Control panel builders need a socket for plug-in relays and timers with an 8-pin octal base. The wiring stays in the panel, and a relay can be changed without touching a wire. Fitters put it on a mounting rail without tools, take it off with a screwdriver, or screw it to a flat panel. Wires go under screw terminals that can be retightened.

It sits in a closed, dry cabinet, so touch-proof terminals are not required. Relays are changed only with the power off. Insulation carrying live metal must be flame-retardant to V-0. This is a cheap everyday part, and price decides the sale.

It must mate with:
- **Relay:** eight pins 2.36 mm across and 10 mm long on a 17.45 mm circle. The central post is 8 x 15 mm, with a key 2.3 mm wide, within 5.4 mm of the axis, between pins 1 and 8. Only one position may be possible.
- **Rail:** IEC 60715, 35 x 7.5 mm, 34.7 to 35.3 mm wide, lips 1 mm thick.
- **Panel:** two M4 screws 33 mm apart.

| Target | Limit |
|---|---|
| Yearly volume | 200,000 |
| Rating | 15 A to 300 V, 10 A to 600 V, 50/60 Hz |
| Creepage, live metal to rail or panel screw | at least 8.9 mm, for 600 V |
| Test voltage | 3 kV |
| Resistance, wire to pin | at most 5 milliohms |
| Force to plug or pull a relay | 15 to 80 N |
| Wires per terminal | one or two, 22 to 12 AWG copper |
| Terminal torque | 0.8 N m |
| Force to release from the rail | at most 20 N; must survive 30 N |
| Width x length x depth, rail release open | 45 x 65 x 28 mm |
| Mass | at most 50 g |

The designer's answer:

**What the brief loads**

Three loads set the structure.
- A relay can push or pull with 80 N, which is 10 N at each pin.
- A terminal at 0.8 N m clamps with about 0.8 / (0.2 x 0.0035) = 1,140 N.
- The rail release may see 30 N.

Each path carries 15 A. The 600 V creepage governs how far live metal stands from the rail.

**1. Four terminals at each end**

Eight terminals in one row at 9.6 mm pitch need about 77 mm, against a 45 mm limit. I put four at each end, with the relay between them. Bays 8 mm wide at 9.6 mm pitch give a body 40.4 mm wide and 51.2 mm long.

**2. Depth is a stack from rail to relay**

From the back face:
- the rail recess takes 3.5 mm
- the back plate takes 1.2 mm
- posts and nut wells take 7.3 mm
- the contact strip takes 0.8 mm
- the pin contact takes about 9.25 mm
- the pin guide takes 2.4 mm

With 0.15 mm of clearance that makes 24.6 mm. The wells keep the strips 8.5 mm in front of the rail lips and close off the screw tips.

**3. Two mouldings shut the contacts in**

The body has one chamber per path, open at the back. Its partitions taper from 1.1 to 0.8 mm. A back plate closes them all. Pushing a relay loads the plate's posts, and pulling it lifts the strips against the body's ceiling. No contact needs a rivet.

Both mouldings are PA6-GF30 V0, for stiffness and flame resistance. A bare 1.2 mm plate, 38.4 mm wide and spanning about 25 mm between rail lips, would sag up to 80 x 25³ / (48 x 6,000 x 5.5) = 0.8 mm under a relay. Ribs on both faces turn it into two beams.

Eight latch arms hold the plate. On a rail they also carry the pull on a relay, 80 / 8 = 10 N each. Each is 0.9 mm thick and bends 0.55 mm over 7.3 mm, so the strain is 1.5 x 0.9 x 0.55 / 7.3² = 1.4%. Snapping in while dry, and the hold at 80 N, are to be tested in the chosen grade.

**4. Brass carries the current, bronze grips the pin**

A one-piece contact would have to be bronze to spring. Folded up, it would also need left and right versions. I separate the jobs. A flat 0.8 mm brass strip turns over to serve either side, so two shapes cover all eight paths. One phosphor bronze fork, used eight times, is welded on.

Over the 16 mm outer path, brass has about 0.22 milliohms. Bronze 0.6 mm thick would have about 0.55.

The fork's throat is 1.83 mm, so a 2.36 mm pin spreads each leaf 0.26 mm. The leaf then presses with about 7.4 N. Sixteen leaves give 16 x 7.4 x friction: 20 N at 0.17 and 53 N at 0.45. The two leaves have 2 x 2.6 x 0.6 = 3.1 mm² of section, or 4.8 A/mm² at 15 A.

**5. The terminal clamps metal to metal**

A thread tapped in the strip would have 0.8 / 0.6 = 1.3 turns to carry 1,140 N. A bought M3.5 square nut under the strip gives 3.3 turns. Screw head, clamp plate, wire, strip and nut form a steel-backed stack, so plastic creep cannot loosen it.

The screw lifts 2.4 mm with the nut still fully engaged. Beside its shank there is (7.9 - 3.5) / 2 = 2.2 mm on each side, enough for a solid 12 AWG wire of 2.05 mm. Barriers rise 6.8 mm above the wire face.

**6. A sliding clip with a steel spring holds the rail**

One rail lip goes behind a fixed hook, and a sliding clip catches the other.

Plastic spring limbs in the clip would save a part. Two limbs 9 mm long and 1 mm thick, bent 2.2 mm, strain 1.5 x 1 x 2.2 / 9² = 4%. At 0.6 mm thick and 3.3 mm wide they give only about 3 N together, and under constant load they relax. A steel coil spring does not have that trouble.

The spring is 0.45 mm wire, 3 mm across, with 5.5 active coils and a rate of about 4.6 N/mm. It is 7 mm free and 6.5 mm fitted.

The clip's heel presses on the rail edge and its nose reaches 1.2 mm behind the lip. A 45° ramp on the nose lets the rail push the clip open, so fitting needs no tool. A screwdriver in the clip's eye draws it open again. A 34.7 mm rail lifts the heel 0.1 mm off its stop, and a 35.3 mm rail lifts it 0.7 mm. The widest rail is free at 1.9 mm of the 2.2 mm travel. The clip is acetal, which slides well on nylon.

**7. The relay finds one position**

The post enters an 8.4 mm bore with a keyway 2.7 mm wide at the mouth. Draft leaves about 2.4 mm at the post's tip, so the 2.3 mm key still passes. The pin holes are 2.7 mm with 3.3 mm countersinks.

**Making it at 200,000 a year**

- **Body:** injection moulded in a two-plate mould with 0.5° draft. The latch barbs lie under open bay floors, so steel from the front forms them without slides.
- **Back plate:** injection moulded. One slide forms the hook, the clip guides and the spring trough.
- **Rail clip:** injection moulded in two plates, parted along the top of the ramp.
- **Strips:** pierced and blanked flat.
- **Forks:** sheared from slit coil and bent across the grain. Each is welded to its strip, and the pair is then tin plated.
- **Spring:** coiled with closed ends.
- **Bought:** DIN 562 M3.5 square nuts, and M3.5 x 8 screws with captive clamp plates.

**Putting it together**

1. Press eight nuts into the back plate, where crush ribs hold them.
2. Press the spring into the clip, behind its shoulders, and slide the clip into the plate.
3. Lay the body face down and drop eight contacts onto their pegs.
4. Snap the plate in. A tab on the body enters the clip and takes over the spring's end.
5. Drive in eight screws with their clamp plates.
6. Test continuity, insulation, pin grip and rail fit.

**Check against the brief**

| Target | Verdict |
|---|---|
| 200,000 a year | The processes suit it; cavities, cycle times and assembly hours are to be worked out |
| Octal relay, one position | Fits as drawn, but the keyway's 5.47 mm reach at the post's tip clears the key by only 0.07 mm; deepen it if moulding tolerance takes more |
| Rail 34.7 to 35.3 mm | Fits as drawn; the 35.4 mm recess and the heel each have only 0.1 mm in hand, so their tolerances must be settled before release |
| M4 screws 33 mm apart | Met; the slots narrow to 4.2 mm at the back |
| V-0 insulation | Met with a grade rated V-0 at 0.7 mm |
| 15 A / 300 V, 10 A / 600 V | To be tested for temperature rise |
| Creepage 8.9 mm | To be tested; estimated at 9.2 mm to the rail and over 10 mm to a panel screw |
| 3 kV | To be tested |
| 5 milliohms | To be tested; strip and fork make about 0.55, joints extra |
| Plug and pull 15 to 80 N | To be tested; 20 to 53 N from leaf friction, with a higher peak in plugging while the pins spread the leaves. For square-ended pins at 0.45 it is about 16 x 5.7 x tan(15° + 24°) = 74 N, close to the limit; if tests exceed 80 N, the throat needs a larger bend radius |
| Two 12 AWG wires | Two solid 12 AWG wires fit; stranded wire, about 2.3 mm across, must flatten to enter, or the bays must widen; this and the grip on a single thin wire to be tested |
| 0.8 N m | To be tested on the nut pockets |
| Release at most 20 N | To be tested; the spring takes 12.4 N at full travel, leaving 7.6 N for friction |
| Survive 30 N | To be tested; the loop's crown is only 1 mm wide |
| 45 x 65 x 28 mm | Met; 40.4 x 56.6 x 24.6 mm with the clip open |
| 50 g | Met; 45 g |
| Low price | Not costed; parts, moulds and assembly need quotes |

I accept these weak spots:
- The screws are live and bare, so the socket depends on its cabinet.
- Creepage to the rail has only about 0.3 mm in hand. This one stays open: if the worst mouldings fall below 8.9 mm, the outer strips must be set further in.
- The clip does not stop the socket sliding along the rail, so end brackets are needed.
- The back plate has 0.2 mm of end play, which can take about 0.9 N off the clip's force.
- A burnt socket is replaced whole.

design.py (build123d, millimetres) builds the pieces and their assembly, and ends with product, the parts list, where each made piece names the folder of its shop programs. Its other words: bodies: what moves as one, the first standing still; joins: how the copies of a body hold; joints: a tree, each at 0 in the pose drawn; stops: copies that meet at the end of a range; couples: gears, screws, belts and cables; springs: their two ends; order: each copy with the way it comes from, and how far; show: about six seconds of the product at work; stands: false if it is held, hung or bolted down; mounted: what a wall, door or bench holds; comes_out: pulls right out; carries: the load of its use; yearly: how many are made in a year; spec: the ratings, loads, sizes and flows of such a product; tools: tool points with their payload.

FILE: design.py
"""8-pin octal relay socket for a 35 mm rail or a panel, 300 V 15 A / 600 V 10 A."""
from math import cos, radians, sin, tan

from build123d import *


# The mouldings are drawn lying on the panel: x across, y toward the clip, z toward the relay.
DRAFT = 0.5
SLOPE = tan(radians(DRAFT))
FIT, CLOSE_FIT = 0.2, 0.1  # play between mouldings, and where one piece locates another

# Body
WIDTH, LENGTH = 40.4, 51.2
RAIL_Z, FLOOR_Z, DECK_Z, BANK_Z, BOSS_Z = 3.5, 12, 14.7, 19.6, 24.6
BANK_Y, BAY_Y, SILL_Y, SKIRT_Y = 11.5, 13.7, 21.9, 18.2
BARRIER_R, EDGE_R, BLEND_R = 1.8, 0.4, 0.6
PITCH, BAY_W, SCREW_Y = 9.6, 8, 17.6
NOTCH_X, NOTCH_L = 19.2, 4.4
SILL_NOTCH_W, SILL_NOTCH_L = 2.4, 0.7
SILL_NOTCH_DEPTH = 0.7
BOSS_D, SCALLOP_X, SCALLOP_R = 24.8, 17.7, 7.4
MOUNT_X, MOUNT_W = 16.5, 4.4  # two M4 panel screws, 33 apart
RECESS_X, RECESS_Y = 19.1, 3.8
CLIP_GAP = 21
PIN_CIRCLE, PIN_HOLE, PIN_MOUTH = 17.45, 2.7, 3.3  # octal base: eight pins of 2.36 x 10
ROOF = 2.4  # length over which a hole guides its pin
BORE, KEY_R = 8.4, 5.6  # octal base: keyed post of 8 x 15
KEY_W = 2.7  # wide enough at its mouth that the draft still passes a key of 2.3
MARK_W, MARK_DEPTH, MARK_FROM, MARK_TO, SIDE_MARK_TO = 0.7, 0.4, 6, 9.2, 8.5
WALL, BOSS_WALL, THIN_WALL, PARTITION, ROOT_R = 1.4, 1.2, 0.8, 1.1, 0.3
INNER_X, INNER_Y = WIDTH / 2 - WALL, LENGTH / 2 - WALL
PIN_NEAR, PIN_FAR = (PIN_CIRCLE / 2 * f(radians(22.5)) for f in (sin, cos))
PEG_D, PEG_L, INNER_PEG, OUTER_PEG = 1.8, 1.4, (PITCH / 2, 12), (12, 6.8)  # locate the contacts
TAB_W, TAB_TAPER, TAB_LEAD, TAB_TIP = 0.8, 5, 0.7, 0.4  # tab of the end wall that seats the spring
LATCH_PITCH, LATCH_W, LATCH_TAPER, LATCH_T, LATCH_Z = 10.4, 3.5, 3, 0.9, 1.1
BARB, BARB_LAND, BARB_TIP, BARB_Z = 0.7, 0.3, 0.55, RAIL_Z - FIT  # reaches 0.55 behind the plate

# Contacts: eight separate paths, each a flat brass strip from a screw to a bronze fork under its pin
STRIP, CORNER_R = 0.8, 0.4
PAD_W, PAD_FROM, PAD_TO, PAD_HOLE = 8.4, 14, 21.1, 3.7
LINK_X, LINK_FROM, LINK_KNEE, DIAGONAL = 15.8, 1.6, 11.2, 1
SET_IN, EAR_Y = 0.6, 20.2  # over the rail an outer pad keeps off the side wall, for creepage at 600 V
LEAF_T, LEAF_W, SEAT_W, BEND_R, LEAF_L, TIP_L = 0.6, 2.6, 1.4, 1.2, 5.4, 0.7
LEAF_ANGLE, TIP_ANGLE = 100, 45  # the mouth is 3.3, the throat 1.8: a pin bends each leaf with 7 N
PAD_Z = FLOOR_Z + STRIP  # face that takes the wires

# Terminals
THREAD, THREAD_PITCH, SCREW_L = 3.5, 0.6, 8  # M3.5
NECK_D, NECK_L, CLAMP_HOLE = 3, 1, 3.2  # the thread is rolled with the plate on, and keeps it
HEAD_D, HEAD_H, HEAD_RIM = 6.8, 2.6, 1.4
CROSS_L, CROSS_W, CROSS_CORE, CROSS_DEPTH, SLOT_W, SLOT_DEPTH = 4, 0.8, 2, 2, 1, 1.1
CROSS_ANGLE, CORE_ANGLE = 26.5, 12  # ISO 4757 cross recess H2
CLAMP_W, CLAMP_T = 7.5, 0.8
LIP_Y, LIP_R, LIP_L, LIP_ANGLE = 2.4, 1.2, 0.8, 12  # two edges are turned down to bite the wire
NUT_W, NUT_T = 6, 2  # DIN 562 M3.5
OPENING = 2.4  # lift of the screw, for two 12 AWG wires
NUT_Z = FLOOR_Z - NUT_T
CLAMP_Z = PAD_Z + LIP_R * (1 - cos(radians(LIP_ANGLE))) + LIP_L * sin(radians(LIP_ANGLE))
HEAD_Z = CLAMP_Z + CLAMP_T

# Back plate
PLATE_T, PEDESTAL_W, WELL_D, POST_D, LATCH_GAP = 1.2, 8.3, 5.2, 2.2, 4.5
NUT_TAPER = 3.5  # a nut's pocket narrows from a lead-in; the pad then shuts it in
CRUSH_R, CRUSH_H = 0.3, 1.5  # two ribs in each pocket grip a nut of 5.7 to 6 across
# IEC 60715 rail 35 x 7.5: recess 35.4, slot 1.3 to 1.1
RAIL_Y, HOOK_Y, HOOK_Z, FLANGE_Z = 17.7, 16.1, 2.2, RAIL_Z - 1.1
HOOK_W, HOOK_LAND, RAIL_WALL_X = 16, 0.7, 18
GUIDE_X = 8.8  # lips over the clip's edges
RIB_FROM, RIB_TO, RIB_T = 5.1, 9, 1.3
RIB_X, FOOT_X, BEAM_H = 9, 12.2, 3.5  # inner end of the ribs; cross rib that takes a panel screw's load
PLATE_X, PLATE_Y, PLATE_Z = WIDTH / 2 - THIN_WALL - FIT, INNER_Y - FIT, RAIL_Z + PLATE_T
GATE_Y = INNER_Y - 0.6  # the lower end leaves room for the gate's vestige; the sill stops the pedestals

# Rail clip and its spring
CLIP_W, CLIP_T, LOOP_T = 20, RAIL_Z - FIT, 2.5
LOOP = [(CLIP_W / 2, 24.9), (8.6, 26.8), (6.4, 26.8), (3.3, 28.8)]
EYE_W, EYE_Y, EYE_R = 7.2, 26, 1.8
HEEL_Y = 16.9  # a 35 rail holds the heel 0.4 off its stop, and is pressed against the fixed hook
NOSE_Y, NOSE_Z, RAMP_Z = HEEL_Y - 1.2, FLANGE_Z, 2
TRAVEL, WING_X = 2.2, 11.3  # the wings meet the body's end wall when the clip is open
SPRING_D, SPRING_WIRE, SPRING_L, SPRING_FREE, SPRING_COILS = 3, 0.45, 6.5, 7, 5.5  # 2.3 to 12.4 N
POCKET_Z, SHOULDER_Z, SHOULDER_GAP = 0.8, 1.4, 1.7
SPRING_Y, SPRING_Z, SHOULDER_Y = INNER_Y - SPRING_L, POCKET_Z + SPRING_D / 2, INNER_Y + FIT
CHEEK_X, GUIDE_Z, LOOP_Y = WING_X + FIT, RAMP_Z - CLOSE_FIT, SHOULDER_Y + THIN_WALL
TROUGH_R, TROUGH_Y = SPRING_D / 2 + CLOSE_FIT, SPRING_Y - FIT  # the spring's room in the back plate

QUARTERS = [(1, 1), (-1, 1), (-1, -1), (1, -1)]
COLUMNS = (-1.5, -0.5, 0.5, 1.5)
TERMINALS = [(column * PITCH, row * SCREW_Y) for row in (1, -1) for column in COLUMNS]
# A latch hangs from the edge of each sill, and has a gap in the back plate
LATCHES = [Location((column * LATCH_PITCH, row * SILL_Y, 0), 90 - 90 * row) for row in (1, -1) for column in COLUMNS]


def up(z):
    """Sketch plane of a feature that tapers toward the relay."""
    return Plane.XY.offset(z)


def down(z):
    """Sketch plane of a feature that tapers toward the panel."""
    return Plane((0, 0, z), x_dir=(-1, 0, 0), z_dir=(0, 0, -1))


def drafted(sketch, amount, mode=Mode.ADD):
    """Extrude a sketch, with the mould's draft on its sides."""
    prisms = extrude(amount=amount, mode=Mode.PRIVATE).solids()
    add([prism.draft(prism.faces().filter_by(Plane.XY, reverse=True), sketch.workplanes[0], DRAFT)
         for prism in prisms], mode=mode)


def span(x0, x1, y0, y1, mode=Mode.ADD):
    """Rectangle between two x and two y."""
    return Polygon((x0, y0), (x1, y0), (x1, y1), (x0, y1), align=None, mode=mode)


def both_sides(x0, x1, y0, y1, mode=Mode.ADD):
    """The same rectangle on the right and on the left."""
    span(x0, x1, y0, y1, mode)
    span(-x1, -x0, y0, y1, mode)


def finger(profile, tip_w, taper):
    """A profile in (y, z), whose width across x grows from its lowest point."""
    low, high = min(z for y, z in profile), max(z for y, z in profile)
    root_w = tip_w + 2 * (high - low) * tan(radians(taper))
    with BuildPart() as tapered:
        with BuildSketch(Plane.YZ):
            Polygon(*profile, align=None)
        extrude(amount=root_w, both=True)
        with BuildSketch(Plane.XZ):
            Polygon((-tip_w / 2, low), (tip_w / 2, low), (root_w / 2, high), (-root_w / 2, high), align=None)
        extrude(amount=LENGTH, both=True, mode=Mode.INTERSECT)
    return tapered.part


def latch_arm():
    """Arm under a sill; its barb rides up a pedestal and springs in behind the back plate."""
    inner = -(FLOOR_Z - BARB_Z) * SLOPE
    outer, root = inner + LATCH_T, FLOOR_Z - WALL
    tip = outer - (BARB_Z - LATCH_Z) * SLOPE
    return finger([(0, FLOOR_Z), (inner, BARB_Z), (-BARB, BARB_Z), (-BARB, BARB_Z - BARB_LAND),
                   (tip - BARB_TIP, LATCH_Z), (tip, LATCH_Z), (LATCH_T, root - ROOT_R), (LATCH_T + ROOT_R, root),
                   (LATCH_T + ROOT_R, FLOOR_Z)], LATCH_W, LATCH_TAPER)


def spring_tab():
    """It enters between the clip's shoulders, and its chamfer lifts the spring off them."""
    return finger([(INNER_Y, CLOSE_FIT + TAB_LEAD), (INNER_Y + TAB_LEAD, CLOSE_FIT),
                   (INNER_Y + TAB_LEAD + TAB_TIP, CLOSE_FIT), (LENGTH / 2, RAIL_Z),
                   (INNER_Y - RAIL_Z * SLOPE, RAIL_Z)], TAB_W, TAB_TAPER)


def chambers():
    """The room inside the body."""
    # One chamber for each contact, open to the back; its ceiling holds the strip down
    roof = BOSS_Z - ROOF
    with BuildPart() as room:
        with BuildSketch() as hollow:
            RectangleRounded(2 * INNER_X, 2 * INNER_Y, ROOT_R)
        drafted(hollow, PAD_Z)
        with BuildSketch(down(PAD_Z)):
            with Locations([(x * at[0], y * at[1]) for x, y in QUARTERS for at in (INNER_PEG, OUTER_PEG)]):
                Circle(PEG_D / 2)
        extrude(amount=PEG_L, mode=Mode.SUBTRACT)
        chamfer(room.edges(Select.LAST).group_by(Axis.Z)[0], EDGE_R)
        with BuildSketch(up(PAD_Z)) as dome:
            Circle(BOSS_D / 2 - BOSS_WALL)
            with GridLocations(2 * SCALLOP_X, 0, 2, 1):
                Circle(SCALLOP_R + THIN_WALL, mode=Mode.SUBTRACT)
        drafted(dome, roof - PAD_Z)
        with BuildSketch(down(PAD_Z)) as sills:
            span(-WIDTH, WIDTH, SILL_Y, LENGTH)
            mirror(about=Plane.XZ)
        drafted(sills, STRIP + WALL, Mode.SUBTRACT)
        # Partitions
        with BuildSketch(down(roof)) as partitions:
            Rectangle(PARTITION, LENGTH)
            Rectangle(WIDTH, PARTITION)
            for angle in (45, -45):
                SlotCenterToCenter(2 * PITCH / cos(radians(angle)), PARTITION, rotation=angle)
            with GridLocations(2 * PITCH, 2 * PITCH + LENGTH, 2, 2):
                Rectangle(PARTITION, LENGTH)
            Circle(BORE / 2 + THIN_WALL)
            span(-KEY_W / 2 - THIN_WALL, KEY_W / 2 + THIN_WALL, -KEY_R - THIN_WALL, 0)
            fillet([corner for corner in partitions.vertices() if Vector(corner).length < PIN_FAR], ROOT_R)
        drafted(partitions, roof - PLATE_Z, Mode.SUBTRACT)
        # Walls round the mounting slots and behind the side recesses
        with BuildSketch(down(PAD_Z)) as slot_walls:
            with GridLocations(WIDTH, 0, 2, 1):
                SlotCenterToCenter(WIDTH - 2 * MOUNT_X, MOUNT_W + 2 * WALL)
        drafted(slot_walls, PAD_Z - PLATE_Z, Mode.SUBTRACT)
        with BuildSketch(down(PAD_Z)) as recess_walls:
            both_sides(RECESS_X - WALL, WIDTH, -BANK_Y - WALL, -RECESS_Y + WALL)
        drafted(recess_walls, PAD_Z - RAIL_Z, Mode.SUBTRACT)
        # The side walls are rebated to lap the back plate, so that no seam runs straight to the rail
        with BuildSketch() as rebate:
            RectangleRounded(WIDTH - 2 * THIN_WALL, 2 * INNER_Y, ROOT_R)
            both_sides(RECESS_X - THIN_WALL, WIDTH, -BANK_Y - THIN_WALL, -RECESS_Y + THIN_WALL, Mode.SUBTRACT)
        drafted(rebate, PLATE_Z)
    return room.part


def make_body():
    room, arm, tab = chambers(), latch_arm(), spring_tab()
    with BuildPart() as body:
        # Block, drafted both ways from the parting line
        for plane, height in ((up(RAIL_Z), BANK_Z - RAIL_Z), (down(RAIL_Z), RAIL_Z)):
            with BuildSketch(plane) as block:
                RectangleRounded(WIDTH, LENGTH, BLEND_R)
            drafted(block, height)
        fillet(body.edges().group_by(Axis.Z)[-1], EDGE_R)
        with BuildSketch(Plane.YZ):
            RectangleRounded(LENGTH + FIT, 2 * BANK_Z + FIT, BARRIER_R)
        extrude(amount=WIDTH, both=True, mode=Mode.INTERSECT)
        # Deck between the banks, and the scalloped boss
        with BuildSketch(down(BANK_Z)) as deck:
            Rectangle(2 * WIDTH, 2 * BANK_Y)
        drafted(deck, BANK_Z - DECK_Z, Mode.SUBTRACT)
        with BuildSketch(up(DECK_Z)) as boss:
            Circle(BOSS_D / 2)
            with GridLocations(2 * SCALLOP_X, 0, 2, 1):
                Circle(SCALLOP_R, mode=Mode.SUBTRACT)
        drafted(boss, BOSS_Z - DECK_Z)
        fillet(body.edges().group_by(Axis.Z)[-1], EDGE_R)
        creases = body.edges().filter_by_position(Axis.Z, DECK_Z + 1, BANK_Z - 1)
        fillet(creases.filter_by_position(Axis.X, -PIN_FAR, PIN_FAR), BLEND_R)
        # Rail channel and the gap for the clip
        with BuildSketch() as channel:
            Rectangle(2 * WIDTH, 2 * SKIRT_Y)
            span(-CLIP_GAP / 2, CLIP_GAP / 2, 0, LENGTH)
        drafted(channel, RAIL_Z, Mode.SUBTRACT)
        add(tab)
        # Mounting slots and side recesses
        with BuildSketch(down(DECK_Z)) as slots:
            with GridLocations(WIDTH, 0, 2, 1):
                SlotCenterToCenter(WIDTH - 2 * MOUNT_X, MOUNT_W)
        drafted(slots, DECK_Z, Mode.SUBTRACT)
        with BuildSketch(down(BANK_Z)) as recesses:
            both_sides(RECESS_X, WIDTH, -BANK_Y, -RECESS_Y)
        drafted(recesses, BANK_Z, Mode.SUBTRACT)
        # Terminal bays, with notches in the side walls
        with BuildSketch(down(BANK_Z)) as bays:
            with GridLocations(PITCH, 2 * BAY_Y + LENGTH, 4, 2):
                Rectangle(BAY_W, LENGTH)
            both_sides(NOTCH_X - WALL, NOTCH_X, BAY_Y, BAY_Y + NOTCH_L)
            mirror(about=Plane.XZ)
        drafted(bays, BANK_Z - FLOOR_Z, Mode.SUBTRACT)
        add(room, mode=Mode.SUBTRACT)
        with Locations(LATCHES):
            add(arm)
        with BuildSketch(down(FLOOR_Z)) as sill_notches:
            with GridLocations(PITCH, 2 * SILL_Y, 2, 2):
                Rectangle(SILL_NOTCH_W, 2 * SILL_NOTCH_L)
        drafted(sill_notches, SILL_NOTCH_DEPTH, Mode.SUBTRACT)
        # Octal receptacle: keyed bore, pin holes, grooves between the holes
        with BuildSketch(down(BOSS_Z)) as bore:
            Circle(BORE / 2)
            span(-KEY_W / 2, KEY_W / 2, -KEY_R, 0)
        drafted(bore, BOSS_Z, Mode.SUBTRACT)
        with Locations(up(BOSS_Z)), PolarLocations(PIN_CIRCLE / 2, 8, 22.5):
            CounterSinkHole(PIN_HOLE / 2, PIN_MOUTH / 2, ROOF, counter_sink_angle=40)
        with BuildSketch(down(BOSS_Z)):
            for angle, end in ((0, SIDE_MARK_TO), (45, MARK_TO), (90, MARK_TO), (135, MARK_TO)):
                with PolarLocations((MARK_FROM + end) / 2, 2, angle):
                    Rectangle(end - MARK_FROM, MARK_W)
        extrude(amount=MARK_DEPTH, mode=Mode.SUBTRACT)
    return body.part


def make_back_plate():
    with BuildPart() as plate:
        with BuildSketch(up(RAIL_Z)):
            span(-PLATE_X, PLATE_X, -GATE_Y, PLATE_Y)
            with GridLocations(WIDTH, 0, 2, 1):
                SlotCenterToCenter(WIDTH - 2 * MOUNT_X, MOUNT_W + FIT, mode=Mode.SUBTRACT)
            both_sides(RECESS_X - THIN_WALL - FIT, WIDTH, -BANK_Y - THIN_WALL - FIT, 0, Mode.SUBTRACT)
            with Locations(LATCHES):
                span(-LATCH_GAP / 2, LATCH_GAP / 2, SCREW_Y + PEDESTAL_W / 2 - SILL_Y, LATCH_GAP, Mode.SUBTRACT)
        extrude(amount=PLATE_T)
        # Trough over the clip's spring
        with BuildSketch(Plane.XZ.offset(-PLATE_Y)):
            with Locations((0, SPRING_Z)):
                Circle(TROUGH_R)
        extrude(amount=PLATE_Y - TROUGH_Y, mode=Mode.SUBTRACT)
        # Posts under the forks, pedestals under the pads
        with BuildSketch(up(PLATE_Z)) as supports:
            with PolarLocations(PIN_CIRCLE / 2, 8, 22.5):
                Circle(POST_D / 2)
            with Locations(TERMINALS):
                RectangleRounded(PEDESTAL_W, PEDESTAL_W, THIN_WALL)
        drafted(supports, FLOOR_Z - PLATE_Z)
        roots = plate.edges().filter_by(GeomType.CIRCLE).filter_by_position(Axis.Z, PLATE_Z - FIT, PLATE_Z + FIT)
        fillet(roots.filter_by(lambda edge: edge.is_closed), ROOT_R)
        # Ribs in front and behind make two beams from end to end, against the relay's push and pull
        with BuildSketch(up(PLATE_Z)) as beams:
            both_sides(FOOT_X, FOOT_X + RIB_T, RIB_FROM, PAD_FROM)
            mirror(about=Plane.XZ)
        drafted(beams, BEAM_H)
        # A pocket that stops each nut turning and a well for the screw, both walled all round
        with BuildSketch(down(FLOOR_Z)):
            with Locations(TERMINALS):
                Rectangle(NUT_W + FIT, NUT_W + FIT)
        extrude(amount=NUT_T, taper=NUT_TAPER, mode=Mode.SUBTRACT)
        with BuildSketch(up(NUT_Z)):
            with Locations(TERMINALS), GridLocations(NUT_W + FIT, 0, 2, 1):
                Circle(CRUSH_R)
        extrude(amount=CRUSH_H, taper=NUT_TAPER)
        with BuildSketch(down(NUT_Z)) as wells:
            with Locations(TERMINALS):
                Circle(WELL_D / 2)
        drafted(wells, NUT_Z - PLATE_Z, Mode.SUBTRACT)
        # Walls of the rail recess, cheeks for the clip, ribs that stand on a panel
        with BuildSketch(down(RAIL_Z)) as ribs:
            span(-RAIL_WALL_X, RAIL_WALL_X, -RAIL_Y - WALL, -RAIL_Y)
            both_sides(CHEEK_X, RAIL_WALL_X, RAIL_Y, RAIL_Y + WALL)
            both_sides(CHEEK_X, CHEEK_X + WALL, RAIL_Y, PLATE_Y)
            both_sides(CHEEK_X, CHEEK_X + WALL, -GATE_Y, -RAIL_Y)
            for y in (RIB_FROM, RIB_TO - RIB_T):
                both_sides(RIB_X, WIDTH / 2, y, y + RIB_T)
                both_sides(RIB_X, RECESS_X, -y - RIB_T, -y)
            both_sides(INNER_X, WIDTH / 2, RIB_FROM, RIB_TO)
            both_sides(FOOT_X, FOOT_X + RIB_T, -RIB_TO, RIB_TO)
        drafted(ribs, RAIL_Z)
        # Guide lips, and the fixed hook, whose slope leads the rail's lip to the floor
        with BuildSketch():
            both_sides(GUIDE_X, CHEEK_X + WALL / 2, RAIL_Y + FIT, PLATE_Y - FIT)
        extrude(amount=GUIDE_Z)
        with BuildSketch(Plane.YZ.rotated((0, 0, 180))):
            Polygon((RAIL_Y, 0), (RAIL_Y + WALL / 2, 0), (RAIL_Y + WALL / 2, FLANGE_Z), (RAIL_Y, FLANGE_Z),
                    (HOOK_Y, HOOK_Z), (HOOK_Y, HOOK_Z - HOOK_LAND), align=None)
        extrude(amount=HOOK_W / 2, both=True)
    return plate.part


def loop_steps():
    """Room behind the clip's loop and eye, for the tip of a screwdriver."""
    with BuildPart() as room:
        with BuildSketch():
            span(-CLIP_W / 2, CLIP_W / 2, LOOP_Y, LOOP[-1][1] + FIT)
        extrude(amount=CLIP_T - LOOP_T)
        with BuildSketch():
            span(-EYE_W / 2, EYE_W / 2, PLATE_Y, EYE_Y)
        extrude(amount=SHOULDER_Z)
    return room.part


def make_rail_clip():
    steps = loop_steps()
    side = [(WING_X, HEEL_Y), (WING_X, INNER_Y - TRAVEL), (CLIP_W / 2, INNER_Y - TRAVEL), *LOOP]
    with BuildSketch() as outline:
        Polygon(*side, *[(-x, y) for x, y in reversed(side)], align=None)
        fillet(outline.vertices().filter_by_position(Axis.X, -CLIP_GAP / 2, CLIP_GAP / 2), EDGE_R)
    with BuildPart() as clip:
        with BuildSketch(up(RAMP_Z)) as front:
            add(outline.sketch)
        drafted(front, CLIP_T - RAMP_Z)
        # The back is rebated for the guide lips; the rebates' ends stop the shut clip
        with BuildSketch(down(RAMP_Z)) as back:
            add(outline.sketch)
            both_sides(GUIDE_X - FIT, CLIP_W, 0, PLATE_Y - FIT, Mode.SUBTRACT)
            span(-CLIP_W, CLIP_W, 0, RAIL_Y, Mode.SUBTRACT)
        drafted(back, RAMP_Z)
        # Nose behind the rail's lip, with its lead-in ramp
        with BuildSketch(Plane.YZ):
            Polygon((RAIL_Y, 0), (RAIL_Y + WALL, 0), (RAIL_Y + WALL, NOSE_Z), (NOSE_Y, NOSE_Z), (NOSE_Y, RAMP_Z),
                    align=None)
        extrude(amount=HOOK_W / 2, both=True)
        # Eye for a screwdriver, and a slot for the body's tab
        with BuildSketch(down(CLIP_T)) as eye:
            with Locations((0, EYE_Y)):
                Circle(EYE_R)
            span(-EYE_W / 2, EYE_W / 2, 0, EYE_Y, Mode.SUBTRACT)
            span(-EYE_W / 2, EYE_W / 2, LOOP_Y, EYE_Y)
            span(-SHOULDER_GAP / 2, SHOULDER_GAP / 2, INNER_Y - TRAVEL - FIT, EYE_Y)
        drafted(eye, CLIP_T, Mode.SUBTRACT)
        add(steps, mode=Mode.SUBTRACT)
        # A pocket whose shoulders hold the spring loaded until the body is on; room for two latches
        with BuildSketch(down(CLIP_T)) as pockets:
            span(-SPRING_D / 2 - CLOSE_FIT, SPRING_D / 2 + CLOSE_FIT, SPRING_Y, SHOULDER_Y)
            both_sides((LATCH_PITCH - LATCH_GAP) / 2, (LATCH_PITCH + LATCH_GAP) / 2,
                       SILL_Y - BARB - TRAVEL - 2 * FIT, SHOULDER_Y)
        drafted(pockets, CLIP_T - POCKET_Z, Mode.SUBTRACT)
    return clip.part


def make_clip_spring():
    with BuildPart() as spring:
        with BuildSketch():
            Circle(SPRING_D / 2)
            Circle(SPRING_D / 2 - SPRING_WIRE, mode=Mode.SUBTRACT)
        extrude(amount=SPRING_L)
    return spring.part


def strip_plan(outer):
    """Corners and holes of a contact strip in the upper right quarter. Turned over, it serves on the left."""
    x, peg = (1.5 * PITCH, OUTER_PEG) if outer else (PITCH / 2, INNER_PEG)
    left, right, end = x - PAD_W / 2, x + PAD_W / 2, PIN_FAR - LEAF_W / 2
    if outer:
        corners = [(end, LINK_FROM), (LINK_KNEE, LINK_FROM), (LINK_X, LINK_FROM + LINK_X - LINK_KNEE),
                   (LINK_X, PAD_FROM), (right - SET_IN, PAD_FROM), (right - SET_IN, EAR_Y - SET_IN), (right, EAR_Y),
                   (right, PAD_TO), (left, PAD_TO), (left, left - DIAGONAL), (end, end - DIAGONAL)]
    else:
        corners = [(left, end), (end - DIAGONAL, end), (right, right + DIAGONAL), (right, PAD_TO), (left, PAD_TO)]
    return corners, [((x, SCREW_Y), PAD_HOLE), (peg, PEG_D + CLOSE_FIT)]


def contact_strip(outer):
    corners, holes = strip_plan(outer)
    with BuildPart() as strip:
        with BuildSketch() as plan:
            Polygon(*corners, align=None)
            fillet(plan.vertices(), CORNER_R)
            for at, diameter in holes:
                with Locations(at):
                    Circle(diameter / 2, mode=Mode.SUBTRACT)
        extrude(amount=STRIP / 2, both=True)
    return strip.part


def make_inner_contact():
    return contact_strip(outer=False)


def make_outer_contact():
    return contact_strip(outer=True)


def make_contact_fork():
    with BuildPart() as fork:
        with BuildSketch(Plane.XZ):
            with BuildLine():
                seat = Line((0, LEAF_T / 2), (SEAT_W / 2, LEAF_T / 2))
                root = JernArc(seat @ 1, seat % 1, BEND_R + LEAF_T / 2, LEAF_ANGLE)
                leaf = PolarLine(root @ 1, LEAF_L, LEAF_ANGLE)
                throat = JernArc(leaf @ 1, leaf % 1, BEND_R + LEAF_T / 2, -TIP_ANGLE)
                PolarLine(throat @ 1, TIP_L, LEAF_ANGLE - TIP_ANGLE)
            trace(line_width=LEAF_T)
            mirror(about=Plane.YZ)
        extrude(amount=LEAF_W / 2, both=True)
    return fork.part


def make_terminal_screw():
    head, neck, shank, lead = HEAD_D / 2, NECK_D / 2, THREAD / 2, THREAD_PITCH / 2
    with BuildPart() as screw:
        with BuildSketch(Plane.XZ) as section:
            with BuildLine():
                Polyline((0, HEAD_H), (0, -SCREW_L), (shank - lead, -SCREW_L), (shank, lead - SCREW_L),
                         (shank, -NECK_L), (neck, -NECK_L), (neck, 0), (head, 0), (head, HEAD_RIM))
                TangentArc((0, HEAD_H), (head, HEAD_RIM), tangent=(1, 0))
            make_face()
            fillet(section.vertices().group_by(Axis.X)[-1], EDGE_R)
        revolve(axis=Axis.Z)
        # Tapered cross recess, and a slot for a flat blade
        with BuildSketch(Plane.XZ, Plane.YZ):
            with Locations((0, HEAD_H - CROSS_DEPTH / 2)):
                Trapezoid(CROSS_L, CROSS_DEPTH, 90 - CROSS_ANGLE, rotation=180)
        extrude(amount=CROSS_W / 2, both=True, mode=Mode.SUBTRACT)
        with BuildSketch(down(HEAD_H)):
            Rectangle(CROSS_CORE, CROSS_CORE, rotation=45)
        extrude(amount=CROSS_DEPTH, taper=CORE_ANGLE, mode=Mode.SUBTRACT)
        with BuildSketch(down(HEAD_H)):
            Rectangle(2 * HEAD_D, SLOT_W)
        extrude(amount=SLOT_DEPTH, mode=Mode.SUBTRACT)
    return screw.part


def make_clamp_plate():
    with BuildPart() as clamp:
        with BuildSketch(Plane.YZ):
            with BuildLine():
                top = Line((0, CLAMP_T / 2), (LIP_Y, CLAMP_T / 2))
                bend = JernArc(top @ 1, top % 1, LIP_R + CLAMP_T / 2, -LIP_ANGLE)
                PolarLine(bend @ 1, LIP_L, -LIP_ANGLE)
            trace(line_width=CLAMP_T)
            mirror(about=Plane.YZ)
        extrude(amount=CLAMP_W / 2, both=True)
        Hole(CLAMP_HOLE / 2)
    return clamp.part


def make_square_nut():
    with BuildPart() as nut:
        with BuildSketch():
            Rectangle(NUT_W, NUT_W)
        extrude(amount=NUT_T)
        Hole(THREAD / 2)
    return nut.part


# The socket stands on its lower end, the boss toward -y and the clip on top.
UPRIGHT = Location((0, 0, LENGTH / 2), (90, 0, 0))
STRIPS = [Location((0, 0, PAD_Z - STRIP / 2), (90 - 90 * y, 90 - 90 * x, 0)) for x, y in QUARTERS]
FORKS = [Location((x * at_x, y * at_y, PAD_Z), angle)
         for at_x, at_y, angle in ((PIN_NEAR, PIN_FAR, 0), (PIN_FAR, PIN_NEAR, 90)) for x, y in QUARTERS]


def point(x, y, z):
    return list((UPRIGHT * Pos(x, y, z)).position)


if __name__ == "__main__":
    inner, outer, fork = make_inner_contact(), make_outer_contact(), make_contact_fork()
    body, back_plate, clip, spring = make_body(), make_back_plate(), make_rail_clip(), make_clip_spring()
    nut, clamp, screw = make_square_nut(), make_clamp_plate(), make_terminal_screw()
    assembly = Compound(children=[
        UPRIGHT * body,  # Body-1
        UPRIGHT * back_plate,  # Back plate-1
        UPRIGHT * clip,  # Rail clip-1
        UPRIGHT * Location((0, SPRING_Y, SPRING_Z), (-90, 0, 0)) * spring,  # Clip spring-1
        *[UPRIGHT * place * inner for place in STRIPS],  # Inner contact
        *[UPRIGHT * place * outer for place in STRIPS],  # Outer contact
        *[UPRIGHT * place * fork for place in FORKS],  # Contact fork
        *[UPRIGHT * Pos(x, y, NUT_Z) * nut for x, y in TERMINALS],  # Square nut
        *[UPRIGHT * Pos(x, y, CLAMP_Z) * clamp for x, y in TERMINALS],  # Clamp plate
        *[UPRIGHT * Pos(x, y, HEAD_Z) * screw for x, y in TERMINALS],  # Terminal screw
    ])

FRONT, BACK, TOP = [0, -1, 0], [0, 1, 0], [0, 0, 1]
EIGHT = range(1, 9)
CONTACTS = [f"{row} contact-{n}" for row in ("Inner", "Outer") for n in (1, 2, 3, 4)]
FULL_LIFT = FLOOR_Z - (HEAD_Z - SCREW_L)  # the screw leaves its nut
DEGREES_A_MM = 360 / THREAD_PITCH
GREY = "#96959a plastic"
PLATED_STEEL = {"material": "steel", "finish": "#c8a850 zinc"}
SEMS = "SEMS terminal screw M3.5 x 8 with captive clamp plate, zinc plated"

product = {
    "name": "8-pin octal relay socket",
    "yearly": 200000,
    "pieces": {
        "Body": {"folder": "body", "material": "PA6-GF30 V0", "finish": GREY},
        "Back plate": {"folder": "back_plate", "material": "PA6-GF30 V0", "finish": GREY},
        "Rail clip": {"folder": "rail_clip", "material": "acetal (POM)", "finish": "#f04e23 plastic"},
        "Clip spring": {"folder": "clip_spring", "material": "spring steel",
                        "finish": "blackened steel"},  # black phosphate
        "Inner contact": {"folder": "inner_contact", "material": "brass C260", "finish": "tin"},
        "Outer contact": {"folder": "outer_contact", "material": "brass C260", "finish": "tin"},
        "Contact fork": {"folder": "contact_fork", "material": "phosphor bronze", "finish": "tin"},
        "Square nut": {"bought": "square thin nut DIN 562 M3.5, zinc plated", **PLATED_STEEL,
                       "threads": [{"male": False, "d": THREAD, "pitch": THREAD_PITCH,
                                    "from": [0, 0, 0], "to": [0, 0, NUT_T]}]},
        "Clamp plate": {"bought": SEMS, **PLATED_STEEL},
        "Terminal screw": {"bought": SEMS, **PLATED_STEEL,
                           "threads": [{"male": True, "d": THREAD, "pitch": THREAD_PITCH,
                                        "from": [0, 0, -SCREW_L], "to": [0, 0, -NECK_L]}]},
    },
    "bodies": {"frame": ["Body-1", "Back plate-1"], "clip": ["Rail clip-1"],
               **{f"screw {n}": [f"Terminal screw-{n}"] for n in EIGHT},
               **{f"clamp {n}": [f"Clamp plate-{n}"] for n in EIGHT}},
    "joins": [["Back plate-1", "Body-1", "snap"],  # eight latches
              *[[f"Square nut-{n}", "Back plate-1", "press"] for n in EIGHT],
              # Ultrasonic welds over the whole seat, placed from the peg hole; the leaves keep their temper
              *[[f"Contact fork-{n}", strip, "weld"] for n, strip in zip(EIGHT, CONTACTS)]],
    "joints": [
        {"name": "release", "type": "slide", "on": "frame", "moves": "clip",
         "at": point(0, SPRING_Y, SPRING_Z), "axis": TOP, "range": [0, TRAVEL]},
        *[{"name": f"screw {n}", "type": "screw", "on": "frame", "moves": f"screw {n}", "at": point(x, y, FLOOR_Z),
           "axis": FRONT, "pitch": THREAD_PITCH, "range": [0, FULL_LIFT * DEGREES_A_MM], "comes_out": True}
          for n, (x, y) in zip(EIGHT, TERMINALS)],
        *[{"name": f"clamp {n}", "type": "slide", "on": "frame", "moves": f"clamp {n}", "at": point(x, y, CLAMP_Z),
           "axis": FRONT, "range": [0, FULL_LIFT], "comes_out": True} for n, (x, y) in zip(EIGHT, TERMINALS)],
    ],
    # A plate has no thread: it rides between head and thread, and comes out only with its screw
    "couples": [{"follows": f"clamp {n}", "drive": f"screw {n}", "ratio": 1 / DEGREES_A_MM,
                 "between": [f"Clamp plate-{n}", f"Terminal screw-{n}"]} for n in EIGHT],
    "stops": [{"joint": "release", "at": 0, "between": ["Rail clip-1", "Back plate-1"]},
              {"joint": "release", "at": TRAVEL, "between": ["Rail clip-1", "Body-1"]}],
    "springs": [{"copy": "Clip spring-1", "from": ["clip", point(0, SPRING_Y, SPRING_Z)],
                 "to": ["frame", point(0, INNER_Y, SPRING_Z)]}],
    "order": [
        {"group": "slider", "steps": [{"put": ["Rail clip-1"]},
                                      {"put": ["Clip spring-1"], "from": FRONT, "travel": 10}]},
        {"group": "back", "steps": [{"put": ["Back plate-1"]},
                                    {"put": [f"Square nut-{n}" for n in EIGHT], "from": FRONT, "travel": 10},
                                    {"put": ["@slider"], "from": TOP, "travel": 15}]},
        *[{"group": f"contact {n}", "steps": [{"put": [strip]},
                                              {"put": [f"Contact fork-{n}"], "from": FRONT, "travel": 10}]}
          for n, strip in zip(EIGHT, CONTACTS)],
        {"put": ["Body-1"]},
        *[{"put": [f"@contact {n}"], "from": BACK, "travel": 30} for n in EIGHT],
        {"put": ["@back"], "from": BACK, "travel": 20},
        *[{"put": [f"Terminal screw-{n}", f"Clamp plate-{n}"], "from": FRONT, "travel": 25}
          for n in EIGHT],  # screwed in
    ],
    "show": [{"move": {"release": TRAVEL}, "seconds": 0.8},
             {"move": {"release": 0}, "seconds": 0.4},
             {"move": {f"screw {n}": OPENING * DEGREES_A_MM for n in EIGHT}, "seconds": 2.4},
             {"move": {f"screw {n}": 0 for n in EIGHT}, "seconds": 2.4}],
    "carries": [{"on": ["Body-1"], "newtons": 80, "way": way} for way in (BACK, FRONT)],  # plugging, pulling
    "stands": False,
    "mounted": ["Back plate-1"],  # a rail holds its hook and the clip; panel screws hold the body
    "spec": {
        # 600 V to 10 A, 15 A to 300 V; also 50 Hz; 5 kA behind the panel's fuse; the loss is that of four paths
        "volts": 600, "amps": 15, "hz": 60, "ka": 5, "watts_lost": 1.1,
        "size": [WIDTH, BOSS_Z, LENGTH / 2 + LOOP[-1][1]], "grams": 45,
        "loads": [{"joint": "release", "newtons": 30}, {"joint": "screw 1", "newton_metres": 0.8}],
        "mates": [["Body-1", "relay socket 8", point(0, 0, BOSS_Z), FRONT],
                  ["Back plate-1", "DIN foot", point(0, 0, RAIL_Z), FRONT]],
        "swap": {"pull": FRONT, "grip": "Body-1", "release": "release", "live": False, "tools": True},
    },
}
